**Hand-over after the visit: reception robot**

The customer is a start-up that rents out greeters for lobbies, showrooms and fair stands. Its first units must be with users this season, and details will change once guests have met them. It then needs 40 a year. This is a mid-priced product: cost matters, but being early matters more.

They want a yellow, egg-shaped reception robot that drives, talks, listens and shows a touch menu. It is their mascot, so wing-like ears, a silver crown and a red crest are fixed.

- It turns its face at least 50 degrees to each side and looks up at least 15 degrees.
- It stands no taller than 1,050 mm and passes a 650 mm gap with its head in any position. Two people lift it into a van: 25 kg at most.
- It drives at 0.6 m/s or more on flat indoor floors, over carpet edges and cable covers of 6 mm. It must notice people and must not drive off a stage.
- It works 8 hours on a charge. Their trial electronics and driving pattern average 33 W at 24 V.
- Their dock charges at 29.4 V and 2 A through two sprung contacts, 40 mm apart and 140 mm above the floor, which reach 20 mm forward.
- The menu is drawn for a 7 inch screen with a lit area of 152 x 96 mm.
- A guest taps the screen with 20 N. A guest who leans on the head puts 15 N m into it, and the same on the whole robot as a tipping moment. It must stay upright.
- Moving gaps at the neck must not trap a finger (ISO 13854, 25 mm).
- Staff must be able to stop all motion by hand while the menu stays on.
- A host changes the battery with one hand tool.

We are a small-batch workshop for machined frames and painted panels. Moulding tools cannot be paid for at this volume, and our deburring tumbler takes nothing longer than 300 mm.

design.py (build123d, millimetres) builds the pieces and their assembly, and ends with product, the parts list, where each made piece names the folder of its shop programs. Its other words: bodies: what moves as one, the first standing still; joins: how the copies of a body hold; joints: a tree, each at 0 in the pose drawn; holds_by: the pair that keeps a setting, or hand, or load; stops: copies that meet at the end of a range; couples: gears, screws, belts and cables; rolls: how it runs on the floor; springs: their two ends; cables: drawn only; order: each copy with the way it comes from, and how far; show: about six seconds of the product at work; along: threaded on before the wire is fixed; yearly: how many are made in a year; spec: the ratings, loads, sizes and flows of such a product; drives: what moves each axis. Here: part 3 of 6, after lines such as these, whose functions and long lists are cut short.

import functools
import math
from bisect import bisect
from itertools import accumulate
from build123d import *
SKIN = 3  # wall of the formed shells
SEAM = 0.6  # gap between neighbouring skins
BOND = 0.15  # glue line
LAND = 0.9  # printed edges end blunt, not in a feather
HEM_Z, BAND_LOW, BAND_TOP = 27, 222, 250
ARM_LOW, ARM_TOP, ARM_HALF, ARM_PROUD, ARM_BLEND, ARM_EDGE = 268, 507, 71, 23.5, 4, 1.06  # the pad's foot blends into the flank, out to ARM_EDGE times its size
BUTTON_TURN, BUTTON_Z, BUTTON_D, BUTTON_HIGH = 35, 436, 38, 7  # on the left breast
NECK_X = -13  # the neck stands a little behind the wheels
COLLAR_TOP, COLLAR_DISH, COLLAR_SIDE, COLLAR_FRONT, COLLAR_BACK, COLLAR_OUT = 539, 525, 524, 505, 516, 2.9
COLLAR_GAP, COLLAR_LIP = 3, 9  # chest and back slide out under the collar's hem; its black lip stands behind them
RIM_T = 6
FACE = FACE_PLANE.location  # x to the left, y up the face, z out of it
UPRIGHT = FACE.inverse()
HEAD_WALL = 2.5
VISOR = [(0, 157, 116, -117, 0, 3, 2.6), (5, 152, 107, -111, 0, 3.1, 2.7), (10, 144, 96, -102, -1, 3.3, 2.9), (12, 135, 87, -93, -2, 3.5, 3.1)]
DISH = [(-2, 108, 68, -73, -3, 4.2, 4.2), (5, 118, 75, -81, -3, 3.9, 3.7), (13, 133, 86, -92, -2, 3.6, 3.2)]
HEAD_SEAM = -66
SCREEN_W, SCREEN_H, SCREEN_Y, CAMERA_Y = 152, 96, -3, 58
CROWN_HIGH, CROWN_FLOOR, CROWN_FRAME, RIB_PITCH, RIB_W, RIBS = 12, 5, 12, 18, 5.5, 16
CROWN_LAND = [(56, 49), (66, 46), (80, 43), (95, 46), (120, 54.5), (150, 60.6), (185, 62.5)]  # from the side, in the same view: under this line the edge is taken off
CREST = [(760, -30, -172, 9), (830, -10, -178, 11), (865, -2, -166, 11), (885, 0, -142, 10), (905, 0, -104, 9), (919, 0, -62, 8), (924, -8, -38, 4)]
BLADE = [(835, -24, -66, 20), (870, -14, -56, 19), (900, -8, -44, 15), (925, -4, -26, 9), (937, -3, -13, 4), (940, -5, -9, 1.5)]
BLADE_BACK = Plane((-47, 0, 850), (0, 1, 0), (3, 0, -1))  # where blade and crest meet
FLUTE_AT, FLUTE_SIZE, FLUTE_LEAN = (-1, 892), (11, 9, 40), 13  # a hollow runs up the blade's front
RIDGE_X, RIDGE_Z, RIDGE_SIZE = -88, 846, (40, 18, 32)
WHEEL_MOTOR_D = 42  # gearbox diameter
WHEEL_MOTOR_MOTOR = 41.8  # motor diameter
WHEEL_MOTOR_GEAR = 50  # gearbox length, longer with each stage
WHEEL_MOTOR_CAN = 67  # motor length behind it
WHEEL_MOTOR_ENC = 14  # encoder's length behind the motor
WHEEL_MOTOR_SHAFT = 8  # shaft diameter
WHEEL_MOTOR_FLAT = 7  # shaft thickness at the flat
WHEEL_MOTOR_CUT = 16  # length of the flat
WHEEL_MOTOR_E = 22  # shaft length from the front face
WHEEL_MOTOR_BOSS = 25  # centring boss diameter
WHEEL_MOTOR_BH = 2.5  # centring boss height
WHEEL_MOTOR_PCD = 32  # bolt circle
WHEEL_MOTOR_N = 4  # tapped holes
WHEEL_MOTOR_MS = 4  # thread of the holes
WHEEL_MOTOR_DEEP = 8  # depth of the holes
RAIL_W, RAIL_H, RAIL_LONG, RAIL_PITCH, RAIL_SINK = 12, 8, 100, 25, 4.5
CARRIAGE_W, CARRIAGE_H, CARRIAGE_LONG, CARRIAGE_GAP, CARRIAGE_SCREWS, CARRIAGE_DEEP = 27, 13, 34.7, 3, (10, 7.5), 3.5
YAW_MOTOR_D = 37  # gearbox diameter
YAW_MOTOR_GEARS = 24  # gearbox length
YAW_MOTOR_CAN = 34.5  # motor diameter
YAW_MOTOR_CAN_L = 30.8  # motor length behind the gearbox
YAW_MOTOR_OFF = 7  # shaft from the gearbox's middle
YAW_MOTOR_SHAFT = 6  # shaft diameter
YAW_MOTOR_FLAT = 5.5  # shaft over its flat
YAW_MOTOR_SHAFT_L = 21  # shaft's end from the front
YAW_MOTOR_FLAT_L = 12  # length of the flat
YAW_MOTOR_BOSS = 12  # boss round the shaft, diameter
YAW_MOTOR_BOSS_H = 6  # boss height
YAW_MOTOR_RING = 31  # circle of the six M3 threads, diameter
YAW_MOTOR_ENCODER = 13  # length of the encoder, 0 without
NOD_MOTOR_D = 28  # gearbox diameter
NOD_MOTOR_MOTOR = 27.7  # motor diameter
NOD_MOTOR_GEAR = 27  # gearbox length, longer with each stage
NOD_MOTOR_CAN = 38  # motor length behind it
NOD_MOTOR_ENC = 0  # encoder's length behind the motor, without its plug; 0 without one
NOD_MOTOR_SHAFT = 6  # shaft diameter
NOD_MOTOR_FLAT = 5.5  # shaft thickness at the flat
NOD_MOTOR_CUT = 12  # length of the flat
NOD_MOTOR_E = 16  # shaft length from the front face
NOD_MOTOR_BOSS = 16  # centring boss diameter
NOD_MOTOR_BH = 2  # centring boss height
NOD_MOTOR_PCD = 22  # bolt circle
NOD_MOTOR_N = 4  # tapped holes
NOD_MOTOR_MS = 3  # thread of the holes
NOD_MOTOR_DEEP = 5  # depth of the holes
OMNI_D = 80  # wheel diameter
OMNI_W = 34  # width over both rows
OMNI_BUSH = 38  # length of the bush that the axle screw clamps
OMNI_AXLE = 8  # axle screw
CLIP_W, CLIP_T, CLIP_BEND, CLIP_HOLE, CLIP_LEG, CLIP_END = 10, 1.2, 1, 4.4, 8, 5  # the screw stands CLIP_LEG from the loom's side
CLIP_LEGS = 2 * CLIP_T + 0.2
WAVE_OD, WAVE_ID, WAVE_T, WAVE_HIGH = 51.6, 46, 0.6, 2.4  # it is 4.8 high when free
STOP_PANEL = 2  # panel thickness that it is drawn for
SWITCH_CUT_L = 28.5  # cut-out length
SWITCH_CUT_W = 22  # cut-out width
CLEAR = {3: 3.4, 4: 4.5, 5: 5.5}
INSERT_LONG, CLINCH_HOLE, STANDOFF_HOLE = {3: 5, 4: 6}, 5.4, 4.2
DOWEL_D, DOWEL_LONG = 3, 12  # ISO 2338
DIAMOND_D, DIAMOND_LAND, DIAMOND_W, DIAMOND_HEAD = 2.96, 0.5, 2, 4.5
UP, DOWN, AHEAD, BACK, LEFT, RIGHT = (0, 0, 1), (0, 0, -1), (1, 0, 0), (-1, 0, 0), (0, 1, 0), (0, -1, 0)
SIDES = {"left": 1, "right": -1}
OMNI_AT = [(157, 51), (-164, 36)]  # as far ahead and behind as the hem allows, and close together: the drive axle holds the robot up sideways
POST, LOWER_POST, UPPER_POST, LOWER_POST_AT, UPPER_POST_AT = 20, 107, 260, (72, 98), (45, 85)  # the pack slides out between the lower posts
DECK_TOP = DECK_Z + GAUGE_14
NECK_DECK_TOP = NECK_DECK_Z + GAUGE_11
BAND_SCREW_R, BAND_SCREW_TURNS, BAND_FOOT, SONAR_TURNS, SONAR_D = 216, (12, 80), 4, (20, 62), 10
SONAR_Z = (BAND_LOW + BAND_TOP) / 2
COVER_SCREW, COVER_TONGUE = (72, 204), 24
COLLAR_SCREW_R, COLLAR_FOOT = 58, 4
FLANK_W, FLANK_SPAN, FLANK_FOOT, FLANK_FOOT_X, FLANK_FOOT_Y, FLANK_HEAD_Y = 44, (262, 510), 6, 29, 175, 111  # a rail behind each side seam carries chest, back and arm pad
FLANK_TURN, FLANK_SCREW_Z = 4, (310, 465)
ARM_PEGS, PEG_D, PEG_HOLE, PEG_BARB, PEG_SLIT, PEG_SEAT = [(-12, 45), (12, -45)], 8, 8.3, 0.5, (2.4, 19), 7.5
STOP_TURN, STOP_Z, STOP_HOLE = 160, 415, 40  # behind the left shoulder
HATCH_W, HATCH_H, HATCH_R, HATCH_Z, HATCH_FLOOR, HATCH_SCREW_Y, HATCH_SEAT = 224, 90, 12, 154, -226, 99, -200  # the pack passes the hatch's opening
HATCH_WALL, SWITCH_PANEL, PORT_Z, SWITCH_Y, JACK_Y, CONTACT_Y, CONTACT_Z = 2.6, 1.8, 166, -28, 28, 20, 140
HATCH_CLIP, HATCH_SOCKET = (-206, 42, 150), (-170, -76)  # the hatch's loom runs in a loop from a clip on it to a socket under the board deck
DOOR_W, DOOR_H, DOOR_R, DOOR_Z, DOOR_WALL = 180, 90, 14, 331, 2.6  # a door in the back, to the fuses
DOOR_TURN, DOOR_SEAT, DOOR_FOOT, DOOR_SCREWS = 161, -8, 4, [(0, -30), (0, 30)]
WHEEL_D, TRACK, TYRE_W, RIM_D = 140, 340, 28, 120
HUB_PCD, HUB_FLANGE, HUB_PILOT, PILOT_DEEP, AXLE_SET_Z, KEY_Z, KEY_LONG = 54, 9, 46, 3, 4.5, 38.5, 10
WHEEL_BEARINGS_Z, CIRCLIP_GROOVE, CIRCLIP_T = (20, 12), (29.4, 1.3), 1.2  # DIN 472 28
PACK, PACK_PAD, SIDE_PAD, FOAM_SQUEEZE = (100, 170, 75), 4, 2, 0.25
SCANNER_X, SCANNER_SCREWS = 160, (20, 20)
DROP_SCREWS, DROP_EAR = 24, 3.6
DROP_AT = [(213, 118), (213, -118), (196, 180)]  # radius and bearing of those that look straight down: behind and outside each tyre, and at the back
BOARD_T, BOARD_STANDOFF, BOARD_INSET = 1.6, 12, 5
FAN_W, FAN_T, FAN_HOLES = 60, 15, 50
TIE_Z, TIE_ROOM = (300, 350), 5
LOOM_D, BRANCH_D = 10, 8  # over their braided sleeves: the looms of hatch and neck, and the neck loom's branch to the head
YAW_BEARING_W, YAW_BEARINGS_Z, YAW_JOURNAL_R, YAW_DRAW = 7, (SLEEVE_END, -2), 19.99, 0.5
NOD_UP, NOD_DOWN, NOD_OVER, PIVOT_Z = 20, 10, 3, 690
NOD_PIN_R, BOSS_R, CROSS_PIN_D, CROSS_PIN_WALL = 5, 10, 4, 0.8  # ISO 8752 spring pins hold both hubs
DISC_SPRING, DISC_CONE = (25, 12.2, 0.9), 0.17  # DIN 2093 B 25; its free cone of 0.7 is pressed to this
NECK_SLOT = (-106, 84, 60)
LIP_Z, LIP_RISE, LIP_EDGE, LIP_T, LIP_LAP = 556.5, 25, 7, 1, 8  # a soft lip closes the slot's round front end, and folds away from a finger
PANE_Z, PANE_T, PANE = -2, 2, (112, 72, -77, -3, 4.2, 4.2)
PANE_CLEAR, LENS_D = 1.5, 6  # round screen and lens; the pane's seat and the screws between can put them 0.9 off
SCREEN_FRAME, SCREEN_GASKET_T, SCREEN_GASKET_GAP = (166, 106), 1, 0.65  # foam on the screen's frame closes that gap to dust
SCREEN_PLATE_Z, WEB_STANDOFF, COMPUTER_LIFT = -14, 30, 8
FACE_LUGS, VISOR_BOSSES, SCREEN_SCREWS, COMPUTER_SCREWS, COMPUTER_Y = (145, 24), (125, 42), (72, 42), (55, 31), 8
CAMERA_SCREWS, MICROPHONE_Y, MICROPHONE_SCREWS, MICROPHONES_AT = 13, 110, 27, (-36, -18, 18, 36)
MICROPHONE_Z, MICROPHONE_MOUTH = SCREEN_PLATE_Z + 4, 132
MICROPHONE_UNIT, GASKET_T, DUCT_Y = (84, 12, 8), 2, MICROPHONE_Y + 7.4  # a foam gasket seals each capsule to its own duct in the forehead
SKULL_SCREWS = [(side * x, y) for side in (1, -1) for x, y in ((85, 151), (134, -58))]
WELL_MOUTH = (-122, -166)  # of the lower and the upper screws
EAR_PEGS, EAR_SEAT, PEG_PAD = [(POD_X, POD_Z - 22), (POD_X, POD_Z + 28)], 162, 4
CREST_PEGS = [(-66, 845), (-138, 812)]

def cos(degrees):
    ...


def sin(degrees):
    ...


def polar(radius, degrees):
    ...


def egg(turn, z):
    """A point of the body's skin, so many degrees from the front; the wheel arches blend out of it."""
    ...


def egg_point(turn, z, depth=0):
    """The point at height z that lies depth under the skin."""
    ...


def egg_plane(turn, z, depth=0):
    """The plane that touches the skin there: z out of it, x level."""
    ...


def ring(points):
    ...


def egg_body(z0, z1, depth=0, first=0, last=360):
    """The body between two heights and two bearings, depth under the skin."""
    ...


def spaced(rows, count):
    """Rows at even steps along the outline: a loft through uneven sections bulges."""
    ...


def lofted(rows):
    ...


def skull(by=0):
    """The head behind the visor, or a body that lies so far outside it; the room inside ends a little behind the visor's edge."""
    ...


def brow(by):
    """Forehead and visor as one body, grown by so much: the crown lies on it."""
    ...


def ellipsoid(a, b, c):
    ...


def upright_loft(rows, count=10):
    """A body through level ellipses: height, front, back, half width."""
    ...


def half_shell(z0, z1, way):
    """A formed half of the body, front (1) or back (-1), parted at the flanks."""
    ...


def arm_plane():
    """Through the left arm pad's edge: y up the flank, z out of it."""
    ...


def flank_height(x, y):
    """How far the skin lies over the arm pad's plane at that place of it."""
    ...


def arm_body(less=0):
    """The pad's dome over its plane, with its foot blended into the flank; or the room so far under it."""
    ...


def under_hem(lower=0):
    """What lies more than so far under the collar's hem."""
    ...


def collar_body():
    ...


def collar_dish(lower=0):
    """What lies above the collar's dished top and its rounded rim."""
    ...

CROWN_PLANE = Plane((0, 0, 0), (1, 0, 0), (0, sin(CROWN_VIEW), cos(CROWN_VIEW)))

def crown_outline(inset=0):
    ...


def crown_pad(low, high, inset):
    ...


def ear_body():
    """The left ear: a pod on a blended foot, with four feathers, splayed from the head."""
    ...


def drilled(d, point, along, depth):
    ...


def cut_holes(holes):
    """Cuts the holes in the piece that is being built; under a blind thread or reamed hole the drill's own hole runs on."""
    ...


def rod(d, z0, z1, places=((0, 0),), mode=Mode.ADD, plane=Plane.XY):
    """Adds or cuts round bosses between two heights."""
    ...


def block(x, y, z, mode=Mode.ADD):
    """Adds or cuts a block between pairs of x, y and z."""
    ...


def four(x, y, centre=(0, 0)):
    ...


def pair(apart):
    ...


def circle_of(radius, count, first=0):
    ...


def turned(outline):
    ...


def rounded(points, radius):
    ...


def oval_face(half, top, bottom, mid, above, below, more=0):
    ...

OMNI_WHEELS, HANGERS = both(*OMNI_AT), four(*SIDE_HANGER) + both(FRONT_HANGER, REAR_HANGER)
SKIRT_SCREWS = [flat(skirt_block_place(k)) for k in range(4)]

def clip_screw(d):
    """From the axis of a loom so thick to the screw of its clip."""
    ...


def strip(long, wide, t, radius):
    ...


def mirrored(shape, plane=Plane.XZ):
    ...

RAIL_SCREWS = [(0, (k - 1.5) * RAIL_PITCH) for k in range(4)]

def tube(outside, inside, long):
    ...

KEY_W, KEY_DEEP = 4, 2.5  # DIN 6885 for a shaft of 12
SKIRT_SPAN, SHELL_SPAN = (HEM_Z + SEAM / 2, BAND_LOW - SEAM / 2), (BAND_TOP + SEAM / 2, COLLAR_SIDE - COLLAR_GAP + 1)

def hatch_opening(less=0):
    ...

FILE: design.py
def make_bottom_rim():
    (front, front_y), (back, back_y) = ((abs(x) + OMNI_D / 2 + 1, y + OMNI_W / 2 + 4) for x, y in OMNI_AT)
    flank = [(150, 122), (126, 146), (84, 146), (68, 156), (68, 194), (40, 204)]
    half = [(front, front_y), (168, front_y), *flank, *((-x, y) for x, y in flank[::-1]), (-172, back_y), (-back, back_y)]
    with BuildPart() as part:
        with BuildSketch():
            add(ring([Vector(p.X, p.Y) for p in (egg(2.5 * k, HEM_Z) for k in range(144))]))
            add(rounded(half + [(x, -y) for x, y in half[::-1]], 10), mode=Mode.SUBTRACT)
            for d, places in ((CLEAR[4], HANGERS + four(*COVER_SCREW)), (9, SKIRT_SCREWS), (18, [polar(*p) for p in DROP_AT[:2]])):  # the larger ones pass a driver and the drop sensors' beams
                with Locations(places):
                    Circle(d / 2, mode=Mode.SUBTRACT)
        extrude(amount=RIM_T)
    return part.part


def make_hatch():
    floor, wall = Plane((HATCH_FLOOR, 0, 0), RIGHT, BACK), HATCH_WALL
    wells = [(side * HATCH_SCREW_Y, HATCH_Z) for side in (1, -1)]
    with BuildPart() as hollow:
        add(egg_body(HATCH_Z - 50, HATCH_Z + 50, wall, 130, 230))
        with BuildSketch(floor.offset(-wall)):
            with Locations((0, HATCH_Z)):
                RectangleRounded(96 + 2 * wall, 56 + 2 * wall, 8)
        extrude(amount=30, mode=Mode.SUBTRACT)
        rod(14, HATCH_FLOOR - HATCH_SEAT, 30, wells, Mode.SUBTRACT, floor)
        x, y, z = HATCH_CLIP  # the seat of the loom's clip
        block((HATCH_FLOOR, x), (y - CLIP_W / 2, y + CLIP_W / 2), (z - LOOM_D / 2, z + clip_screw(LOOM_D) + CLIP_END), Mode.SUBTRACT)
    with BuildPart() as part:
        with BuildSketch(Plane.YZ.offset(HATCH_SEAT)):
            add(hatch_opening(SEAM))
        extrude(amount=-50)
        add(egg_body(HATCH_Z - 48, HATCH_Z + 48, 0, 135, 225), mode=Mode.INTERSECT)
        add(hollow.part, mode=Mode.SUBTRACT)
        with BuildSketch(floor):  # a recess for the ports
            with Locations((0, HATCH_Z)):
                RectangleRounded(96, 56, 6)
        extrude(amount=30, mode=Mode.SUBTRACT)
        with BuildSketch(floor):
            with Locations((-SWITCH_Y, PORT_Z)):
                Rectangle(SWITCH_CUT_L + 0.2, SWITCH_CUT_W + 0.2)
            for d, places in ((8.3, [(-JACK_Y, PORT_Z)]), (SONAR_D + 2 * BOND, [(0, PORT_Z), (0, CONTACT_Z)]), (5.4, [(CONTACT_Y, CONTACT_Z), (-CONTACT_Y, CONTACT_Z)])):
                with Locations(places):
                    Circle(d / 2)
        extrude(amount=-wall, mode=Mode.SUBTRACT)
        with BuildSketch(floor.offset(-SWITCH_PANEL)):  # the switch's wedges snap behind a thinner wall
            with Locations((-SWITCH_Y, PORT_Z)):
                Rectangle(SWITCH_CUT_L + 4, SWITCH_CUT_W / 2 + 1)
        extrude(amount=SWITCH_PANEL - wall, mode=Mode.SUBTRACT)
        rod(CLEAR[3], -30, 30, wells, Mode.SUBTRACT, floor)
        rod(8, HATCH_FLOOR - HATCH_SEAT + 4, 30, wells, Mode.SUBTRACT, floor)
        rod(5, -8, 0, [(clip_screw(LOOM_D), 0)], Mode.SUBTRACT, Plane(HATCH_CLIP, UP, AHEAD))
    return part.part


BAND_R = [egg(0, z).X for z in (BAND_LOW, BAND_TOP)]


def make_left_band():
    (low, top), z0, z1 = BAND_R, BAND_LOW + SEAM / 2, BAND_TOP - SEAM / 2
    with BuildPart() as part:
        with BuildSketch(Plane.XZ):
            Polygon((BAND_SCREW_R - 7, DECK_TOP), (low - 3.6, DECK_TOP), (low - 3.6, z0), (low, z0), (top, z1), (top - 3.8, z1), (top - 6.4, z1 + 8), (top - 8.4, z1 + 8), (top - 6, z1 - 1),
                    (top - 2.6, z1 - 5), (low - 5.6, DECK_TOP + BAND_FOOT + 3), (low - 9, DECK_TOP + BAND_FOOT), (BAND_SCREW_R - 7, DECK_TOP + BAND_FOOT), align=None)
        revolve(axis=Axis.Z, revolution_arc=90)
        block((0.1, 300), (0.1, 300), (0, 300), Mode.INTERSECT)
        for sonar in (Plane((0, 0, SONAR_Z), z_dir=(*polar(1, turn), 0)) for turn in SONAR_TURNS):
            rod(SONAR_D + 5, low - 12, low - 4.4, plane=sonar)
            rod(SONAR_D + 2 * BOND, low - 13, low + 1, mode=Mode.SUBTRACT, plane=sonar)
        rod(CLEAR[4], DECK_TOP, DECK_TOP + BAND_FOOT, [polar(BAND_SCREW_R, turn) for turn in BAND_SCREW_TURNS], Mode.SUBTRACT)
    return part.part


def make_right_band():
    return mirrored(make_left_band())


BUTTON_PLANE, STOP_PLANE = egg_plane(BUTTON_TURN, BUTTON_Z), egg_plane(STOP_TURN, STOP_Z)
ARM_PLANE = arm_plane()[0]
PEG_PLANES = [Plane(ARM_PLANE.location * Pos(x, y, flank_height(x, y))) for x, y in ARM_PEGS]  # on the skin; the first is in the chest


def flank_screws(way, side):
    """Where the chest (1) or the back (-1) is screwed to a flank rail, under the arm pad."""
    return [egg_plane(side * (90 - way * FLANK_TURN), z) for z in FLANK_SCREW_Z]


def flank_holes(way):
    peg = PEG_PLANES[way < 0]
    return [*(drilled(CLEAR[4], tuple(p.origin), tuple(-p.z_dir), SKIN + 1) for side in (1, -1) for p in flank_screws(way, side)),
            *(drilled(PEG_D + 2, (peg.origin.X, side * peg.origin.Y, peg.origin.Z), (0, -side * peg.z_dir.Y, -peg.z_dir.Z), SKIN + 1.5) for side in (1, -1))]


CHEST_HOLES = [drilled(8, tuple(BUTTON_PLANE.origin), tuple(-BUTTON_PLANE.z_dir), SKIN + 1), *flank_holes(1)]
BACK_HOLES = [drilled(STOP_HOLE, tuple(STOP_PLANE.origin), tuple(-STOP_PLANE.z_dir), SKIN + 3), *flank_holes(-1)]


def make_chest_shell():
    with BuildPart() as part:
        add(half_shell(*SHELL_SPAN, 1))
        add(under_hem(COLLAR_GAP), mode=Mode.INTERSECT)
        cut_holes(CHEST_HOLES)
    return part.part


def door_opening(less=0):
    with BuildSketch() as sketch:
        with Locations((0, DOOR_Z)):
            RectangleRounded(DOOR_W - 2 * less, DOOR_H - 2 * less, DOOR_R - less)
    return sketch.sketch


def make_back_shell():
    with BuildPart() as part:
        add(half_shell(*SHELL_SPAN, -1))
        add(under_hem(COLLAR_GAP), mode=Mode.INTERSECT)
        with BuildSketch(Plane.YZ.offset(-150)):
            add(door_opening())
        extrude(amount=-110, mode=Mode.SUBTRACT)
        cut_holes(BACK_HOLES)
    return part.part


DOOR_PLANES = {side: egg_plane(s * DOOR_TURN, DOOR_Z) for side, s in SIDES.items()}


def make_door():
    with BuildPart() as part:
        with BuildSketch(Plane.YZ.offset(-150)):
            add(door_opening(SEAM))
        extrude(amount=-110)
        add(egg_body(DOOR_Z - 60, DOOR_Z + 60, 0, 130, 230), mode=Mode.INTERSECT)
        add(egg_body(DOOR_Z - 62, DOOR_Z + 62, DOOR_WALL, 125, 235), mode=Mode.SUBTRACT)
        for plane in DOOR_PLANES.values():
            rod(11, DOOR_SEAT, -2.4, DOOR_SCREWS, plane=plane)
            rod(6.5, DOOR_SEAT + DOOR_FOOT, 2, DOOR_SCREWS, Mode.SUBTRACT, plane)
            rod(CLEAR[3], DOOR_SEAT, 0, DOOR_SCREWS, Mode.SUBTRACT, plane)
    return part.part


def make_left_door_block():
    inside = DOOR_PLANES["left"].location.inverse() * egg_body(DOOR_Z - 62, DOOR_Z + 62, SKIN + BOND, DOOR_TURN - 50, DOOR_TURN + 40)
    with BuildPart() as part:  # screwed to the door, which places it, and then glued behind the opening's edge
        block((-50, 8), (-38, 38), (DOOR_SEAT - 9, 0))
        add(inside, mode=Mode.INTERSECT)
        block((-24, 9), (-39, 39), (DOOR_SEAT, 1), Mode.SUBTRACT)
        rod(4, DOOR_SEAT - 7, DOOR_SEAT, DOOR_SCREWS, Mode.SUBTRACT)
    return part.part


def make_right_door_block():
    return mirrored(make_left_door_block(), Plane.YZ)


def make_chest_button():
    with BuildPart() as part:
        add(turned([(0, -4), (BUTTON_D / 2, -4), (BUTTON_D / 2, BUTTON_HIGH - 3, 1.5), (BUTTON_D / 2 - 5, BUTTON_HIGH - 3), (BUTTON_D / 2 - 5.5, BUTTON_HIGH - 2), (BUTTON_D / 4, BUTTON_HIGH - 1.6), (0, BUTTON_HIGH - 1.4)]))
        add(BUTTON_PLANE.location.inverse() * egg_body(BUTTON_Z - 40, BUTTON_Z + 40, -BOND, BUTTON_TURN - 40, BUTTON_TURN + 40), mode=Mode.SUBTRACT)
        rod(16, -SKIN, 1.2, mode=Mode.SUBTRACT)  # a well for the glue round its peg
        rod(7.6, -SKIN, 2)
    return part.part


def make_stop_bezel():
    with BuildPart() as part:
        rod(STOP_HOLE + 16, -9, 0)
        add(STOP_PLANE.location.inverse() * egg_body(STOP_Z - 50, STOP_Z + 50, SKIN + BOND, STOP_TURN - 40, STOP_TURN + 40), mode=Mode.INTERSECT)
        rod(STOP_HOLE - 0.6, -9, 0)
        rod(STOP_HOLE - 6, -9, -STOP_PANEL, mode=Mode.SUBTRACT)
        rod(22.3, -9, 0, mode=Mode.SUBTRACT)
    return part.part


def arm_peg(high):
    """A split peg, from so high over the skin; its barbs snap behind the flank rail, and lead in and out."""
    r, barb, tip = PEG_D / 2, PEG_HOLE / 2 + PEG_BARB, -PEG_SEAT - 3.5
    with BuildPart() as part:
        add(turned([(0, tip), (r - 0.6, tip), (barb, tip + 2.4), (barb, -PEG_SEAT - PEG_BARB), (r, (PEG_HOLE - PEG_D) / 2 - PEG_SEAT), (r, high), (0, high)]))
        block((-3, 3), (-barb, barb), (tip, high), Mode.INTERSECT)
        block((-r, r), (-PEG_SLIT[0] / 2, PEG_SLIT[0] / 2), (tip, tip + PEG_SLIT[1]), Mode.SUBTRACT)
    return part.part


def make_left_arm_pad():
    with BuildPart() as part:
        add(ARM_PLANE * arm_body())
        add(ARM_PLANE * arm_body(2.6), mode=Mode.SUBTRACT)
        add(egg_body(SHELL_SPAN[0], COLLAR_TOP, -SEAM / 2, 10, 170), mode=Mode.SUBTRACT)
        add([plane * arm_peg(ARM_PROUD - 2.5) for plane in PEG_PLANES])
    return part.part


def make_right_arm_pad():
    return mirrored(make_left_arm_pad())


def make_left_flank_rail():
    (low, top), skin, span = FLANK_SPAN, SKIN + BOND, (60, 120)
    with BuildPart() as lap:
        add(egg_body(SHELL_SPAN[0] - 2, SHELL_SPAN[1] + 2, skin, *span))
        add(egg_body(low - 2, top + 2, skin + 3, 55, 125), mode=Mode.SUBTRACT)
        block((-FLANK_W / 2, FLANK_W / 2), (0, 260), (low, top), Mode.INTERSECT)
    with BuildPart() as part:
        with BuildSketch(Plane.YZ):  # its rib runs on down to the board deck, inside the band
            levels = [low + 2 + (top - low - 2) * k / 6 for k in range(7)]
            outer, inner = ([(egg_point(90, z, depth).Y, z) for z in levels] for depth in (skin + 1.5, skin + 14))
            with BuildLine():
                Spline(outer), Spline(inner)
                Line(outer[-1], inner[-1])
                Polyline(outer[0], (BAND_SCREW_R - 10, DECK_TOP + 16), (BAND_SCREW_R - 10, DECK_TOP + 1), (FLANK_FOOT_Y + 8, DECK_TOP + 1), (FLANK_FOOT_Y + 8, DECK_TOP + FLANK_FOOT), inner[0])
            make_face()
        extrude(amount=3, both=True)
        add(lap.part)
        block((-12, 12), (FLANK_FOOT_Y - 8, BAND_SCREW_R - 10), (DECK_TOP, DECK_TOP + FLANK_FOOT))
        block((0, FLANK_FOOT_X + 7), (FLANK_FOOT_Y - 8, FLANK_FOOT_Y + 8), (DECK_TOP, DECK_TOP + FLANK_FOOT))  # a driver passes beside the rail
        with BuildSketch(Plane.YZ):  # the tab on the neck deck, with a square root
            face, root = NECK_DECK_TOP + FLANK_FOOT, NECK_DECK_TOP + FLANK_FOOT + 4
            below, above, square = (egg_point(90, z, skin + depth).Y for z, depth in ((NECK_DECK_TOP, 1.2), (root, 1.2), (root, 2.4)))
            Polygon((FLANK_HEAD_Y - 8, NECK_DECK_TOP), (below, NECK_DECK_TOP), (above, root), (square, root), (square, face), (FLANK_HEAD_Y - 8, face), align=None)
        extrude(amount=12, both=True)
        rod(CLEAR[4], DECK_TOP, DECK_TOP + FLANK_FOOT, [(FLANK_FOOT_X, FLANK_FOOT_Y)], Mode.SUBTRACT)
        rod(CLEAR[4], NECK_DECK_TOP, NECK_DECK_TOP + FLANK_FOOT, [(0, FLANK_HEAD_Y)], Mode.SUBTRACT)
        for plane in flank_screws(1, 1) + flank_screws(-1, 1):
            rod(10, -skin - 9, -skin - 1, plane=plane)
            rod(5, -skin - 10, 0, mode=Mode.SUBTRACT, plane=plane)
        for plane in PEG_PLANES:
            rod(16, -PEG_SEAT, -skin - 1.5, plane=plane)
            rod(PEG_HOLE, -PEG_SEAT - 1, 0, mode=Mode.SUBTRACT, plane=plane)
    return part.part


def make_right_flank_rail():
    return mirrored(make_left_flank_rail())


COLLAR_SCREW_AT = [(NECK_X + x, y) for x, y in circle_of(COLLAR_SCREW_R, 3)]


def make_collar():
    with BuildPart() as room:
        add(egg_body(COLLAR_FRONT - COLLAR_LIP - 10, COLLAR_TOP + 2, SKIN + 2.7))
        add(collar_dish(2.6), mode=Mode.SUBTRACT)
    with BuildPart() as part:
        add(collar_body())
        add(room.part, mode=Mode.SUBTRACT)
        rod(12, NECK_DECK_TOP, COLLAR_DISH + 2.6, COLLAR_SCREW_AT)
        rod(7.5, NECK_DECK_TOP + COLLAR_FOOT, COLLAR_TOP, COLLAR_SCREW_AT, Mode.SUBTRACT)
        rod(CLEAR[3], NECK_DECK_TOP, COLLAR_TOP, COLLAR_SCREW_AT, Mode.SUBTRACT)
        rod(58, COLLAR_FRONT, COLLAR_TOP, [(NECK_X, 0)], Mode.SUBTRACT)
    return part.part


# ================================================================ head skins
def neck_slot(longer, wider=0):
    back, front, wide = NECK_SLOT
    with BuildPart() as part:
        with BuildSketch(Plane.XY.offset(PIVOT_Z - 170)):
            with Locations(((back + front + longer) / 2, 0)):
                SlotOverall(front + longer - back, wide + wider)
        extrude(amount=75)
    return UPRIGHT * part.part


def microphone_holes():
    with BuildPart() as part:  # they open between the crown's ribs
        rod(3, MICROPHONE_Y, 180, [(x, -MICROPHONE_Z) for x in MICROPHONES_AT], plane=Plane((0, 0, 0), AHEAD, LEFT))
    return part.part


FACE_OPENING = (146, 103, -101, 0, 3, 2.7)
LIP_PLANE = Plane((NECK_SLOT[1] - NECK_SLOT[2] / 2, 0, LIP_Z), (cos(LIP_RISE), 0, sin(LIP_RISE)), (-sin(LIP_RISE), 0, cos(LIP_RISE)))


def make_face_shell():
    with BuildPart() as seat:  # a flat seat for the chin's lip
        add(neck_slot(LIP_LAP + 1, 2 * LIP_LAP + 2))
        split(bisect_by=Plane(UPRIGHT * LIP_PLANE.location), keep=Keep.BOTTOM)
    with BuildPart() as room:
        add(skull(-HEAD_WALL))
        add(seat.part, mode=Mode.SUBTRACT)
        block((-200, 200), (-200, 200), (-HEAD_WALL, 10), Mode.SUBTRACT)
        for x, y in four(*FACE_LUGS):  # lugs for the screen plate
            block((x - math.copysign(6, x), math.copysign(200, x)), (y - 6, y + 6), (SCREEN_PLATE_Z, 0), Mode.SUBTRACT)
        block((-MICROPHONE_UNIT[0] / 2, MICROPHONE_UNIT[0] / 2), (DUCT_Y, 200), (SCREEN_PLATE_Z, 0), Mode.SUBTRACT)  # the microphones' ducts run through this
        for x, y in SKULL_SCREWS:  # bosses for the rear shell
            with BuildSketch(Plane((x, y, HEAD_SEAM - 1))):
                with Locations(Rot(Z=math.degrees(math.atan2(y, x)))):
                    with Locations((14, 0)):
                        SlotCenterToCenter(28, 11)
            extrude(amount=15, mode=Mode.SUBTRACT)
    with BuildPart() as part:
        add(skull())
        add(room.part, mode=Mode.SUBTRACT)
        split(bisect_by=Plane.XY.offset(HEAD_SEAM))
        with BuildSketch(Plane.XY.offset(-HEAD_WALL - 0.01)):
            add(oval_face(*FACE_OPENING))
        extrude(amount=5, mode=Mode.SUBTRACT)
        rod(4, SCREEN_PLATE_Z, SCREEN_PLATE_Z + 7, four(*FACE_LUGS), Mode.SUBTRACT)
        rod(4, HEAD_SEAM, HEAD_SEAM + 7, SKULL_SCREWS, Mode.SUBTRACT)
        add([neck_slot(0), microphone_holes()], mode=Mode.SUBTRACT)
    return part.part


def make_chin_lip():
    r = NECK_SLOT[2] / 2 + LIP_LAP
    with BuildPart() as part:
        with BuildSketch():
            Ellipse(r / cos(LIP_RISE), r)
            with Locations((LIP_EDGE, 0)):
                Rectangle(2 * r, 2 * r, align=(Align.MIN, Align.CENTER), mode=Mode.INTERSECT)
        extrude(amount=LIP_T)
    return part.part


def make_microphone_gasket():
    with BuildPart() as part:
        add(strip(MICROPHONE_UNIT[0], MICROPHONE_UNIT[2], GASKET_T, 1))
        rod(3, 0, GASKET_T, [(x, 0) for x in MICROPHONES_AT], Mode.SUBTRACT)
    return part.part

def peg_planes():
    """The seats of the ears' and the crest's pegs in the upright head, z out of it."""
    return [Plane((x, side * EAR_SEAT, z), AHEAD, (0, side, 0)) for side in (1, -1) for x, z in EAR_PEGS] + [Plane((x, 0, z)) for x, z in CREST_PEGS]


def ridge(more=0):
    return Pos(RIDGE_X, 0, RIDGE_Z) * ellipsoid(*(size + more for size in RIDGE_SIZE))


@functools.cache
def make_left_rear_shell():
    pegs = [Plane(UPRIGHT * p.location) for p in peg_planes() if p.origin.Y >= 0]
    wells = [(x, y) for x, y in SKULL_SCREWS if x > 0]
    with BuildPart() as room:
        add(skull(-HEAD_WALL))
        for peg in pegs:
            rod(14, -PEG_PAD, 30, mode=Mode.SUBTRACT, plane=peg)
        for x, y in wells:
            with BuildSketch(Plane((x, y, HEAD_SEAM + 1))):
                with Locations(Rot(Z=math.degrees(math.atan2(y, x)))):  # each well's boss flares into the wall
                    Circle(6)
                    Polygon(*[(-6 * sin(35) + run * cos(35), side * (6 * cos(35) + run * sin(35))) for run, side in ((0, 1), (0, -1), (30, -1), (30, 1))], align=None)
            extrude(amount=-150, mode=Mode.SUBTRACT)
    with BuildPart() as part:
        add(skull())
        add(UPRIGHT * ridge())
        add(room.part, mode=Mode.SUBTRACT)
        split(bisect_by=Plane.XY.offset(HEAD_SEAM), keep=Keep.BOTTOM)
        for peg in pegs:
            rod(9.6, 0, 50, mode=Mode.SUBTRACT, plane=peg)
            rod(CLEAR[3], -PEG_PAD - 1, 1, mode=Mode.SUBTRACT, plane=peg)
            rod(7.5, -PEG_PAD - 6, -PEG_PAD, mode=Mode.SUBTRACT, plane=peg)
        rod(7.5, -270, HEAD_SEAM - 5, wells, Mode.SUBTRACT)
        rod(CLEAR[3], HEAD_SEAM - 6, HEAD_SEAM, wells, Mode.SUBTRACT)
        for x, y in wells:  # each well's mouth opens outward
            with BuildSketch(Plane((x, y, WELL_MOUTH[y > 0]))):
                with Locations(Rot(Z=math.degrees(math.atan2(y, x)))):
                    Rectangle(20, 7.2, align=(Align.MIN, Align.CENTER))
            extrude(amount=-60, mode=Mode.SUBTRACT)
        add(neck_slot(40), mode=Mode.SUBTRACT)
        box = part.part.bounding_box()  # small flats on the neck slot's lip and, under the crest, on the ridge
        block((-200, 200), (box.min.Y + 0.5, box.max.Y - 0.5), (-300, 0), Mode.INTERSECT)
        with BuildSketch(Plane.XY.offset(-300)):  # vents for the computer
            with Locations([(23, y) for y in range(10, 61, 10)]):
                SlotOverall(34, 3)
        extrude(amount=70, mode=Mode.SUBTRACT)
        split(bisect_by=Plane.YZ.offset(BOND / 2))  # the halves are glued, and filled before painting
    with BuildPart() as lying:  # its height lies along the printer's long side
        add(part.part, rotation=(0, 0, 90))
    return lying.part


def make_right_rear_shell():
    return mirrored(make_left_rear_shell())


def make_visor():
    seat = PANE_Z - PANE_T - 0.5
    with BuildPart() as room:  # hollow from behind
        add(lofted(spaced([(-1, 143, 100, -98, 0, 3, 2.7), (3, 143, 99, -98, 0, 3, 2.7), (7, 140, 93, -96, -1, 3.2, 2.9), (9, 136, 88, -93, -2, 3.4, 3.1)], 5)))
        add(lofted([(-2, 115, 75, -80, -3, 4.2, 4.2), (10, 133, 85, -91, -2, 3.6, 3.2)]), mode=Mode.SUBTRACT)
    with BuildPart() as part:
        add(lofted(spaced(VISOR, 6)))
        with BuildSketch():
            add(oval_face(*VISOR[0][1:], -LAND))
        extrude(amount=20, mode=Mode.INTERSECT)
        with BuildSketch():  # a lip centres it in the face shell
            add(oval_face(*FACE_OPENING, -0.4))
            add(oval_face(*FACE_OPENING, -2.6), mode=Mode.SUBTRACT)
        extrude(amount=-2)
        add(room.part, mode=Mode.SUBTRACT)
        with BuildSketch(Plane.XY.offset(seat)):  # the pane's seat
            add(oval_face(*PANE, 3))
        extrude(amount=1 - seat)
        rod(9, SCREEN_PLATE_Z, 10, four(*VISOR_BOSSES))
        add(lofted(spaced(DISH, 5)), mode=Mode.SUBTRACT)
        with BuildSketch(Plane.XY.offset(seat)):
            add(oval_face(*PANE, 0.5))
        extrude(amount=PANE_Z - seat, mode=Mode.SUBTRACT)
        with BuildSketch(Plane.XY.offset(seat)):
            add(oval_face(*DISH[0][1:], LAND))
        extrude(amount=10, mode=Mode.SUBTRACT)
        rod(4, SCREEN_PLATE_Z, SCREEN_PLATE_Z + 7, four(*VISOR_BOSSES), Mode.SUBTRACT)
    return part.part


def make_pane():
    with BuildPart() as part:
        with BuildSketch():
            add(oval_face(*PANE))
            with Locations((0, SCREEN_Y)):
                RectangleRounded(SCREEN_W + 2 * PANE_CLEAR, SCREEN_H + 2 * PANE_CLEAR, PANE_CLEAR, mode=Mode.SUBTRACT)
            with Locations((0, CAMERA_Y)):
                Circle(LENS_D / 2 + PANE_CLEAR, mode=Mode.SUBTRACT)
        extrude(amount=PANE_T)
    return part.part


def make_screen_gasket():
    with BuildPart() as part:
        with BuildSketch():
            RectangleRounded(*SCREEN_FRAME, 2)
            RectangleRounded(SCREEN_W + 1, SCREEN_H + 1, 0.5, mode=Mode.SUBTRACT)
        extrude(amount=SCREEN_GASKET_T)
    return part.part


def make_crown_grille():
    with BuildPart() as part:
        add(crown_pad(BOND, CROWN_HIGH, 0))
        with BuildPart(mode=Mode.SUBTRACT):  # the backing's rebate
            with BuildSketch(CROWN_PLANE.offset(-10)):
                add(crown_outline(CROWN_FRAME - 2.5))
            extrude(amount=140)
            add(brow(CROWN_FLOOR + BOND), mode=Mode.INTERSECT)
        with BuildSketch(CROWN_PLANE.offset(-10)) as slots:
            add(crown_outline(CROWN_FRAME))
            with GridLocations(RIB_PITCH, 0, RIBS, 1):
                Rectangle(RIB_W, 500, mode=Mode.SUBTRACT)
            fillet([v for v in slots.vertices() if abs(v.X) > 1], 1.5)
        extrude(amount=140, mode=Mode.SUBTRACT)
        with BuildSketch(Plane((0, 0, 0), CROWN_PLANE.y_dir, AHEAD)):
            with BuildLine():
                land = Spline(CROWN_LAND)
                Polyline(land @ 1, (CROWN_LAND[-1][0], 0), (CROWN_LAND[0][0], 0), land @ 0)
            make_face()
        extrude(amount=160, both=True, mode=Mode.SUBTRACT)
    return part.part


def make_crown_backing():
    with BuildPart() as part:
        add(crown_pad(BOND, CROWN_FLOOR, CROWN_FRAME - 1.6))
        rod(6, -10, 10, [(x, 0) for x in MICROPHONES_AT], Mode.SUBTRACT, CROWN_PLANE.moved(Pos(0, MICROPHONE_MOUTH, MICROPHONE_Z)))
    return part.part


def pegged(shape, planes, long, play=0):
    """A trim that sits on the rear shell, with pegs that hold inserts; its screws take up the play under them."""
    with BuildPart() as part:
        add(shape)
        add(FACE * skull(0.4), mode=Mode.SUBTRACT)
        for plane in planes:
            rod(9, play, long, plane=plane)
            rod(4, 0, 7, mode=Mode.SUBTRACT, plane=plane)
    return part.part


def make_left_ear():
    return pegged(ear_body(), peg_planes()[:2], 13)


def make_right_ear():
    return mirrored(make_left_ear())


def make_crest():
    with BuildPart() as fin:
        add(upright_loft(CREST))
        split(bisect_by=BLADE_BACK.offset(-BOND), keep=Keep.BOTTOM)
        add(ridge(0.4), mode=Mode.SUBTRACT)
        with BuildSketch(Plane((RIDGE_X, 0, RIDGE_Z + 1))):  # it drops over the ridge
            Ellipse(RIDGE_SIZE[0] + 0.5, RIDGE_SIZE[1] + 0.5)
        extrude(amount=-RIDGE_SIZE[2] - 2, mode=Mode.SUBTRACT)
        with BuildSketch(Plane.XZ.shift_origin((RIDGE_X, 0, RIDGE_Z))):  # its flanks end blunt on the ridge
            long, _, high = (0.88 * size for size in RIDGE_SIZE)
            Ellipse(long, high)
            Rectangle(2 * long, high + 6, align=(Align.CENTER, Align.MAX))
        extrude(amount=20, both=True, mode=Mode.SUBTRACT)
    return pegged(fin.part, peg_planes()[4:], 36, 0.15)


def make_crest_blade():
    with BuildPart() as part:
        add(upright_loft(BLADE))
        split(bisect_by=BLADE_BACK)
        add(Pos(FLUTE_AT[0], 0, FLUTE_AT[1]) * Rot(Y=FLUTE_LEAN) * ellipsoid(*FLUTE_SIZE), mode=Mode.SUBTRACT)
        add(FACE * skull(0.4), mode=Mode.SUBTRACT)
        add(FACE * crown_pad(-5, CROWN_HIGH + 1, -1), mode=Mode.SUBTRACT)
    return part.part


CAP_HEAD, BUTTON_HEAD = {3: (5.5, 3, 2.5), 4: (7, 4, 3), 5: (8.5, 5, 4), 8: (13, 8, 6)}, {4: (7.6, 2.2, 2.5), 5: (9.5, 2.75, 3)}


def hexagon(across, z0, z1, mode=Mode.ADD):
    add(Solid.extrude(Face(Wire.make_polygon([(*p, z0) for p in circle_of(across / 2 / cos(30), 6)])), (0, 0, z1 - z0)), mode=mode)


def make_screw(m, long, heads=CAP_HEAD):
    d, high, key = heads[m]
    with BuildPart() as part:
        add(turned([(0, -long), (m / 2, -long, 0.4), (m / 2, 0), (d / 2, 0), (d / 2, high, 0.3 if heads is CAP_HEAD else 0.7 * high), (0, high)]))
        hexagon(key, 0.45 * high, high, Mode.SUBTRACT)
    return part.part


def make_set_screw(m, long):
    with BuildPart() as part:
        add(turned([(0, -long), (m / 2, -long, 0.4), (m / 2, 0), (0, 0)]))
        hexagon(m / 2, -2, 0, Mode.SUBTRACT)
    return part.part


def make_insert(m):
    return turned([(m / 2, 0), (m / 2, -INSERT_LONG[m]), ((m + 1) / 2, -INSERT_LONG[m]), ((m + 1) / 2, 0)])


def make_clinch_nut():
    return turned([(2, -0.9), (CLINCH_HOLE / 2, -0.9), (CLINCH_HOLE / 2, 0), (3.95, 0), (3.95, 2), (2, 2)])


STUD = 5


def make_standoff(m, long, stud=0):
    with BuildPart() as part:
        hexagon(CAP_HEAD[m][0], 0, long)
        rod(m, long - min(8, long - 1), long, mode=Mode.SUBTRACT)
        rod(m, -stud, 0) if stud else rod(m, 0, 8, mode=Mode.SUBTRACT)
    return part.part


def make_bearing_ring(bore, outside, wide, outer):
    parting = bore + 0.32 * (outside - bore)
    low, high = (parting / 2 + 0.05, outside / 2) if outer else (bore / 2, parting / 2)
    hollow = [(low + 0.25 * (high - low), wide), (low + 0.25 * (high - low), wide - 0.3), (low, wide - 0.3), (low, 0.3), (low + 0.25 * (high - low), 0.3), (low + 0.25 * (high - low), 0)]
    return turned([(high, 0), (high, wide), *(hollow if outer else [(low, wide), (low, 0)])])


def make_yaw_bearing_ring(outer):
    bore, outside, ball = 40, 52, 1
    with BuildPart() as part:
        add(make_bearing_ring(bore, outside, YAW_BEARING_W, outer))
        with Locations((0, 0, YAW_BEARING_W / 2)):
            Torus(bore / 2 + 2.2, ball if outer else ball + 0.05, mode=Mode.ADD if outer else Mode.SUBTRACT)
    return part.part


def make_rail():
    with BuildPart() as part:
        block((-RAIL_W / 2, RAIL_W / 2), (-RAIL_LONG / 2, RAIL_LONG / 2), (0, RAIL_H))
        rod(3.5, 0, RAIL_H, RAIL_SCREWS, Mode.SUBTRACT)
        rod(6, RAIL_H - RAIL_SINK, RAIL_H, RAIL_SCREWS, Mode.SUBTRACT)
    return part.part


def make_carriage():
    with BuildPart() as part:
        block((-CARRIAGE_W / 2, CARRIAGE_W / 2), (-CARRIAGE_LONG / 2, CARRIAGE_LONG / 2), (CARRIAGE_GAP, CARRIAGE_H))
        block((-RAIL_W / 2 - 0.05, RAIL_W / 2 + 0.05), (-CARRIAGE_LONG, CARRIAGE_LONG), (0, RAIL_H + 0.05), Mode.SUBTRACT)
        rod(3, CARRIAGE_H - CARRIAGE_DEEP, CARRIAGE_H, four(*CARRIAGE_SCREWS), Mode.SUBTRACT)
    return part.part


def make_circlip():
    r = CIRCLIP_GROOVE[0] / 2
    with BuildPart() as part:
        with BuildSketch():
            Circle(r)
            with Locations((0, -0.6)):  # the ring thins towards its lugs
                Circle(r - 2.3, mode=Mode.SUBTRACT)
            with Locations((0, 3.3 - r)):
                Rectangle(13, 3.4)
                Rectangle(5, 10, mode=Mode.SUBTRACT)
            with Locations((-4.5, 3.2 - r), (4.5, 3.2 - r)):
                Circle(1, mode=Mode.SUBTRACT)
        extrude(amount=CIRCLIP_T)
    return part.part


def make_dowel():
    return turned([(0, 0), (DOWEL_D / 2, 0, 0.3), (DOWEL_D / 2, DOWEL_LONG, 0.3), (0, DOWEL_LONG)])


def make_diamond_pin():
    """Its head, from z = 0, bears on two lands along y and is relieved along x."""
    with BuildPart() as part:
        add(turned([(0, 0), (DIAMOND_D / 2, 0, 0.3), (DIAMOND_D / 2, DIAMOND_HEAD), (DOWEL_D / 2, DIAMOND_HEAD), (DOWEL_D / 2, DOWEL_LONG, 0.3), (0, DOWEL_LONG)]))
        land = (DIAMOND_LAND / 2, math.sqrt(DIAMOND_D ** 2 - DIAMOND_LAND ** 2) / 2)
        with BuildSketch():
            Polygon((DIAMOND_W / 2, 0), (land[0], -land[1]), (land[0], -DOWEL_D), (DOWEL_D, -DOWEL_D), (DOWEL_D, DOWEL_D), (land[0], DOWEL_D), land, align=None)
            mirror(about=Plane.YZ)
        extrude(amount=DIAMOND_HEAD, mode=Mode.SUBTRACT)
    return part.part


def make_thumb_screw():
    return turned([(0, -8), (2, -8, 0.4), (2, 0), (4, 0), (4, 6), (8, 6, 0.4), (8, 9.5, 0.4), (0, 9.5)])


def make_disc_spring():
    outside, inside, t = DISC_SPRING
    return turned([(outside / 2, 0), (outside / 2, t), (inside / 2, t + DISC_CONE), (inside / 2, DISC_CONE)])


def make_cross_pin():
    r, bore, long = CROSS_PIN_D / 2, CROSS_PIN_D / 2 - CROSS_PIN_WALL, 2 * BOSS_R
    with BuildPart() as part:
        add(turned([(bore, 0), (bore, -long), (r - 0.4, -long), (r, 0.75 - long), (r, -0.75), (r - 0.4, 0)]))
        block((-0.24, 0.24), (-r, 0), (-long, 0), Mode.SUBTRACT)
    return part.part


def make_key():
    with BuildPart() as part:
        with BuildSketch(Plane.YZ):
            SlotOverall(KEY_LONG, KEY_W, rotation=90)
        extrude(amount=KEY_W)
    return part.part


def make_tyre():
    with BuildPart() as part:
        add(tube(WHEEL_D, RIM_D + 0.1, TYRE_W))
        fillet(part.edges().filter_by(GeomType.CIRCLE).sort_by(SortBy.RADIUS)[-2:], 5)
    return part.part


def make_unit(size, screws=(), deep=0, radius=2):
    """A boxed unit that stands on z = 0, with M3 threads in its underside."""
    with BuildPart() as part:
        with BuildSketch():
            RectangleRounded(*size[:2], radius)
        extrude(amount=size[2])
        if screws:
            rod(3, 0, deep, screws, Mode.SUBTRACT)
    return part.part


PACK_SOCKETS = {"pack": (-62, 52), "cells": (-40, 52)}  # on its back: XT60 for the load, four ways for its own charge lead and thermistor


def make_pack():
    with BuildPart() as part:
        add(make_unit(PACK, radius=5))
        for y, z in PACK_SOCKETS.values():
            block((-PACK[0] / 2 - 6, 1 - PACK[0] / 2), (y - 8, y + 8), (z - 4.5, z + 4.5))
    return part.part


def make_scanner():
    with BuildPart() as part:
        add(turned([(0, 0), (35, 0), (35, 12, 1), (31, 12), (31, 34, 3), (0, 34)]))
        rod(3, 0, 5, four(*SCANNER_SCREWS), Mode.SUBTRACT)
    return part.part


def make_drop_sensor():
    with BuildPart() as part:
        add(make_unit((13, 32, DROP_EAR)))
        block((-6.5, 6.5), (-8.5, 8.5), (0, 12))
        rod(3.2, 0, DROP_EAR, pair(DROP_SCREWS), Mode.SUBTRACT)
    return part.part


def make_sonar():
    return turned([(0, 0), (0, -20), (7, -20), (7, -12), (SONAR_D / 2, -12), (SONAR_D / 2, 0, 0.5)])


def make_fan():
    with BuildPart() as part:
        with BuildSketch():
            RectangleRounded(FAN_W, FAN_W, 4)
            Circle(28.5, mode=Mode.SUBTRACT)
            Circle(12)
            with PolarLocations(20, 7):
                Rectangle(18, 4, rotation=20)
            with Locations(four(FAN_HOLES / 2, FAN_HOLES / 2)):
                Circle(2.2, mode=Mode.SUBTRACT)
        extrude(amount=FAN_T)
    return part.part


def make_jack():
    return turned([(0, -13), (3.25, -13), (3.25, -8), (4, -8), (4, 0), (5, 0), (5, 2), (2.8, 2), (2.8, -7), (0, -7)])


def make_contact():
    return turned([(0, -14), (2.5, -14, 0.4), (2.5, 0), (8, 0), (8, 8, 2), (0, 8)])


def make_nut(m, across, high):
    with BuildPart() as part:
        hexagon(across, 0, high)
        rod(m, 0, high, mode=Mode.SUBTRACT)
    return part.part


def make_screen():
    front = PANE_Z - SCREEN_PLATE_Z
    with BuildPart() as part:
        block(*((-size / 2, size / 2) for size in SCREEN_FRAME), (3.6, front - PANE_T - SCREEN_GASKET_GAP))
        block((-SCREEN_W / 2, SCREEN_W / 2), (-SCREEN_H / 2, SCREEN_H / 2), (5, front - BOND))
        rod(7, 0, 4, four(*SCREEN_SCREWS))
        rod(3, 0, 5, four(*SCREEN_SCREWS), Mode.SUBTRACT)
    return part.part


CAMERA_THREADS, MICROPHONE_THREADS = [(-CAMERA_SCREWS, 0), (CAMERA_SCREWS, 0)], [(-MICROPHONE_SCREWS, 0), (MICROPHONE_SCREWS, 0)]


def make_camera():
    with BuildPart() as part:
        add(make_unit((34, 12, 6), CAMERA_THREADS, 5))
        rod(LENS_D, 6, PANE_Z - SCREEN_PLATE_Z - 0.5)
    return part.part


def make_computer():
    with BuildPart() as part:
        with BuildSketch():
            RectangleRounded(120, 72, 3)
            with Locations(four(*COMPUTER_SCREWS)):
                Circle(1.6, mode=Mode.SUBTRACT)
        extrude(amount=BOARD_T)
        for x in range(-18, 19, 6):  # its heat sink
            block((x - 1, x + 1), (-14, 22), (BOARD_T, 12))
        for y in (-36, 28):  # its rows of sockets
            block((-44, 44), (y, y + 8), (BOARD_T, 9))
    return part.part


def make_cable_tie():
    with BuildPart() as part:
        with BuildSketch():
            with Locations((0, -TIE_ROOM / 2)):
                RectangleRounded(POST + 2, POST + TIE_ROOM + 2, 1.2)
                Rectangle(POST, POST + TIE_ROOM, mode=Mode.SUBTRACT)
        extrude(amount=1.8, both=True)
        block((-3, 3), (POST / 2 + 0.5, POST / 2 + 5), (-3, 3))
    return part.part


def make_clip(d):
    """A P-clip on z = 0, drawn closed; its loom runs along y."""
    r, bend, end = (d + CLIP_T) / 2, CLIP_BEND + CLIP_T / 2, clip_screw(d) + CLIP_END
    axis, leg = r + CLIP_T / 2, CLIP_LEGS - CLIP_T / 2
    fall = math.degrees(math.asin((axis - leg - bend) / (r + bend)))
    heel = (r + bend) * cos(fall)
    with BuildPart() as part:
        with BuildLine(Plane.XZ) as path:
            Line((end, CLIP_T / 2), (0, CLIP_T / 2))
            CenterArc((0, axis), r, -90, -270 - fall)
            CenterArc((heel, leg + bend), bend, 180 - fall, 90 + fall)
            Line((heel, leg), (end, leg))
        with BuildSketch(Plane((end, 0, CLIP_T / 2), LEFT, BACK)):
            Rectangle(CLIP_W, CLIP_T)
        sweep(path=path.line)
        rod(CLIP_HOLE, 0, CLIP_LEGS, [(clip_screw(d), 0)], Mode.SUBTRACT)
        fillet(part.edges().filter_by(Axis.Z).group_by(Axis.X)[-1], 0.4 * CLIP_W)
    return part.part


SLOT_LIP, SLOT_NUT_T, SLOT_NUT_RIB = 1.8, 3.8, 1.2


def make_slot_nut():
    half = [(2.9, SLOT_NUT_RIB), (2.9, 0), (5.2, 0), (5.2, -1.3), (2.7, -SLOT_NUT_T)]
    with BuildPart() as part:
        with BuildSketch(Plane.XZ):
            Polygon(half + [(-x, z) for x, z in half[::-1]], align=None)
        extrude(amount=5, both=True)
        rod(4, -SLOT_NUT_T, SLOT_NUT_RIB, mode=Mode.SUBTRACT)
    return part.part


def make_panel_socket(long, wide, high, deep, panel, _):
    with BuildPart() as part:
        block((-long / 2, long / 2), (-wide / 2, wide / 2), (-deep, high))
        block((-long / 2 - 2, long / 2 + 2), (-wide / 2 - 1, wide / 2 + 1), (0, 2))
        with BuildSketch(Plane.XZ):  # two barbs snap behind the panel
            Polygon((long / 2, -panel), (long / 2 + 0.6, -panel), (long / 2, -panel - 5), align=None)
            mirror(about=Plane.YZ)
        extrude(amount=wide / 4, both=True)
        block((1 - long / 2, long / 2 - 1), (1 - wide / 2, wide / 2 - 1), (2, high), Mode.SUBTRACT)
    return part.part


def make_plug(long, wide, high, _, __, body):
    with BuildPart() as part:
        block((1.1 - long / 2, long / 2 - 1.1), (1.1 - wide / 2, wide / 2 - 1.1), (2.2, high))
        block((-long / 2, long / 2), (-wide / 2, wide / 2), (high, high + body))
        block((-2, 2), (wide / 2, wide / 2 + 2), (high - 4, high + body))  # its latch
    return part.part


def make_wave_washer():
    wave = (WAVE_HIGH - WAVE_T) / 2
    inner, outer = (Edge.make_spline([(*polar(d / 2, turn), wave + wave * cos(3 * turn)) for turn in range(0, 360, 10)], periodic=True) for d in (WAVE_ID, WAVE_OD))
    with BuildPart() as part:
        extrude(Face.make_surface_from_curves(inner, outer), amount=WAVE_T, dir=UP)
    return part.part


def make_wheel_motor_gearbox():
    with BuildPart() as box:
        with Locations((0, 0, -WHEEL_MOTOR_GEAR / 2)):
            Cylinder(WHEEL_MOTOR_D / 2, WHEEL_MOTOR_GEAR)
        chamfer(box.edges(), 0.4)
        with BuildSketch(Plane.XY.offset(-WHEEL_MOTOR_DEEP - 1), Plane.XY.offset(2 - WHEEL_MOTOR_GEAR)):
            Circle(WHEEL_MOTOR_D / 2)
            Circle(WHEEL_MOTOR_D / 2 - 0.4, mode=Mode.SUBTRACT)
        extrude(amount=0.5, mode=Mode.SUBTRACT)  # joints of front cover, ring gear and motor flange
        with Locations((0, 0, WHEEL_MOTOR_BH / 2)):
            Cylinder(WHEEL_MOTOR_BOSS / 2, WHEEL_MOTOR_BH)
        with PolarLocations(WHEEL_MOTOR_PCD / 2, WHEEL_MOTOR_N, 45):
            Cylinder(WHEEL_MOTOR_MS / 2, 2 * WHEEL_MOTOR_DEEP, mode=Mode.SUBTRACT)
        Cylinder(WHEEL_MOTOR_SHAFT / 2 + 0.1, 2 * WHEEL_MOTOR_DEEP, mode=Mode.SUBTRACT)
    return box.part


def make_wheel_motor_motor():
    end = -WHEEL_MOTOR_GEAR - WHEEL_MOTOR_CAN
    with BuildPart() as motor:
        with Locations((0, 0, end + WHEEL_MOTOR_CAN / 2)):
            Cylinder(WHEEL_MOTOR_MOTOR / 2, WHEEL_MOTOR_CAN)
        fillet(motor.edges().group_by(Axis.Z)[0], WHEEL_MOTOR_MOTOR * 0.03)
        with Locations((0, 0, end + WHEEL_MOTOR_CAN * 0.45)):
            Cylinder(WHEEL_MOTOR_MOTOR / 2 + 0.08, WHEEL_MOTOR_CAN * 0.6)  # flux ring rolled round the can
        with Locations((0, 0, end - WHEEL_MOTOR_ENC / 2)):
            Cylinder(WHEEL_MOTOR_MOTOR * 0.45, WHEEL_MOTOR_ENC)  # encoder under its cap
            with Locations((-WHEEL_MOTOR_MOTOR * 0.45, 0, 0)):
                Box(6, 10, 5)  # its four-way socket; the motor's own two leads leave the cap beside it
    return motor.part


def make_wheel_motor_shaft():
    with BuildPart() as shaft:
        with Locations((0, 0, (WHEEL_MOTOR_E - WHEEL_MOTOR_DEEP) / 2)):
            Cylinder(WHEEL_MOTOR_SHAFT / 2, WHEEL_MOTOR_E + WHEEL_MOTOR_DEEP)
        chamfer(shaft.edges().group_by(Axis.Z)[-1], 0.4)
        with Locations((WHEEL_MOTOR_FLAT, 0, WHEEL_MOTOR_E - WHEEL_MOTOR_CUT / 2)):
            Box(WHEEL_MOTOR_SHAFT, WHEEL_MOTOR_SHAFT, WHEEL_MOTOR_CUT, mode=Mode.SUBTRACT)  # the flat
    return shaft.part


def make_yaw_motor_motor():
    end = -YAW_MOTOR_GEARS - YAW_MOTOR_CAN_L
    top = Align.CENTER, Align.CENTER, Align.MAX
    with BuildPart() as motor:
        with Locations((0, -YAW_MOTOR_OFF, 0)):
            Cylinder(YAW_MOTOR_D / 2, 3, align=top)  # front plate
            Cylinder(YAW_MOTOR_D / 2 - 0.3, YAW_MOTOR_GEARS, align=top)
            with Locations((0, 0, 1 - YAW_MOTOR_GEARS)):
                Cylinder(YAW_MOTOR_D / 2, 1, align=top)
            with Locations((0, 0, -YAW_MOTOR_GEARS)):
                Cylinder(YAW_MOTOR_CAN / 2, YAW_MOTOR_CAN_L, align=top)
            with PolarLocations(YAW_MOTOR_RING / 2, 6, 30):
                Cylinder(1.5, 6, mode=Mode.SUBTRACT)
        fillet(motor.edges().filter_by(GeomType.CIRCLE).group_by(Axis.Z)[0], 2)
        Cylinder(YAW_MOTOR_BOSS / 2, YAW_MOTOR_BOSS_H, align=(Align.CENTER, Align.CENTER, Align.MIN))
        Cylinder(YAW_MOTOR_SHAFT / 2 + 0.03, 2 * YAW_MOTOR_BOSS_H, mode=Mode.SUBTRACT)
        with Locations((0, -YAW_MOTOR_OFF, end)):
            Cylinder(5, 2.5, align=top)  # rear bearing
        with Locations((-11, -YAW_MOTOR_OFF, end), (11, -YAW_MOTOR_OFF, end)):
            Box(0.5, 3, 6, align=top)  # terminals
        if YAW_MOTOR_ENCODER:
            with Locations((0, -YAW_MOTOR_OFF, end - 2.5)):
                Cylinder(YAW_MOTOR_CAN / 2 - 1, 1.6, align=top)  # its board, on the rear bearing and terminals
                Cylinder(7, YAW_MOTOR_ENCODER - 2.5, align=top)  # magnet on the motor's rear shaft
                with Locations((0, -11, 0)):
                    Box(15, 6, 7, align=top)  # plug for six wires
    return motor.part


def make_yaw_motor_shaft():
    with BuildPart() as shaft:
        with Locations((0, 0, -YAW_MOTOR_BOSS_H + 0.1)):
            Cylinder(YAW_MOTOR_SHAFT / 2, YAW_MOTOR_SHAFT_L + YAW_MOTOR_BOSS_H - 0.1, align=(Align.CENTER, Align.CENTER, Align.MIN))
        chamfer(shaft.edges().group_by(Axis.Z)[-1], 0.5)
        with Locations((0, YAW_MOTOR_FLAT - YAW_MOTOR_SHAFT / 2, YAW_MOTOR_SHAFT_L - YAW_MOTOR_FLAT_L)):
            Box(YAW_MOTOR_SHAFT, YAW_MOTOR_SHAFT, YAW_MOTOR_FLAT_L, align=(Align.CENTER, Align.MIN, Align.MIN), mode=Mode.SUBTRACT)
    return shaft.part


def make_nod_motor_gearbox():
    with BuildPart() as box:
        with Locations((0, 0, -NOD_MOTOR_GEAR / 2)):
            Cylinder(NOD_MOTOR_D / 2, NOD_MOTOR_GEAR)
        chamfer(box.edges(), 0.4)
        with BuildSketch(Plane.XY.offset(-NOD_MOTOR_DEEP - 1), Plane.XY.offset(2 - NOD_MOTOR_GEAR)):
            Circle(NOD_MOTOR_D / 2)
            Circle(NOD_MOTOR_D / 2 - 0.4, mode=Mode.SUBTRACT)
        extrude(amount=0.5, mode=Mode.SUBTRACT)  # joints of front cover, ring gear and motor flange
        with Locations((0, 0, NOD_MOTOR_BH / 2)):
            Cylinder(NOD_MOTOR_BOSS / 2, NOD_MOTOR_BH)
        with PolarLocations(NOD_MOTOR_PCD / 2, NOD_MOTOR_N, 45):
            Cylinder(NOD_MOTOR_MS / 2, 2 * NOD_MOTOR_DEEP, mode=Mode.SUBTRACT)
        Cylinder(NOD_MOTOR_SHAFT / 2 + 0.1, 2 * NOD_MOTOR_DEEP, mode=Mode.SUBTRACT)
    return box.part


def make_nod_motor_motor():
    end = -NOD_MOTOR_GEAR - NOD_MOTOR_CAN
    with BuildPart() as motor:
        with Locations((0, 0, end + NOD_MOTOR_CAN / 2)):
            Cylinder(NOD_MOTOR_MOTOR / 2, NOD_MOTOR_CAN)
        fillet(motor.edges().group_by(Axis.Z)[0], NOD_MOTOR_MOTOR * 0.03)
        with Locations((0, 0, end + NOD_MOTOR_CAN * 0.45)):
            Cylinder(NOD_MOTOR_MOTOR / 2 + 0.08, NOD_MOTOR_CAN * 0.6)  # flux ring rolled round the can
        if NOD_MOTOR_ENC:
            with Locations((0, 0, end - NOD_MOTOR_ENC / 2)):
                Cylinder(NOD_MOTOR_MOTOR * 0.45, NOD_MOTOR_ENC)  # encoder under its cap
            with Locations((0, -NOD_MOTOR_MOTOR * 0.2, end - NOD_MOTOR_ENC - 2)):
                Box(15, 5, 5)  # six-way plug
            with Locations((0, -NOD_MOTOR_MOTOR * 0.2, end - NOD_MOTOR_ENC - 3)):
                Box(13, 3.6, 4, mode=Mode.SUBTRACT)
        else:
            with Locations((0, 0, end - 1)):
                Cylinder(NOD_MOTOR_MOTOR * 0.16, 2)  # rear bearing
            with Locations((NOD_MOTOR_MOTOR * 0.33, 0, end - 2.5), (-NOD_MOTOR_MOTOR * 0.33, 0, end - 2.5)):
                Box(0.5, NOD_MOTOR_MOTOR * 0.09, 7)  # terminals
    return motor.part


def make_nod_motor_shaft():
    with BuildPart() as shaft:
        with Locations((0, 0, (NOD_MOTOR_E - NOD_MOTOR_DEEP) / 2)):
            Cylinder(NOD_MOTOR_SHAFT / 2, NOD_MOTOR_E + NOD_MOTOR_DEEP)
        chamfer(shaft.edges().group_by(Axis.Z)[-1], 0.4)
        with Locations((NOD_MOTOR_FLAT, 0, NOD_MOTOR_E - NOD_MOTOR_CUT / 2)):
            Box(NOD_MOTOR_SHAFT, NOD_MOTOR_SHAFT, NOD_MOTOR_CUT, mode=Mode.SUBTRACT)  # the flat
    return shaft.part


def make_omni_bush():
    bore, end, collar = OMNI_AXLE / 2 + 0.05, OMNI_BUSH / 2, OMNI_W / 2 + 0.1
    return turned([(bore, -end), (7.5, -end), (7.5, -collar), (6, -collar), (6, collar), (7.5, collar), (7.5, end), (bore, end)])
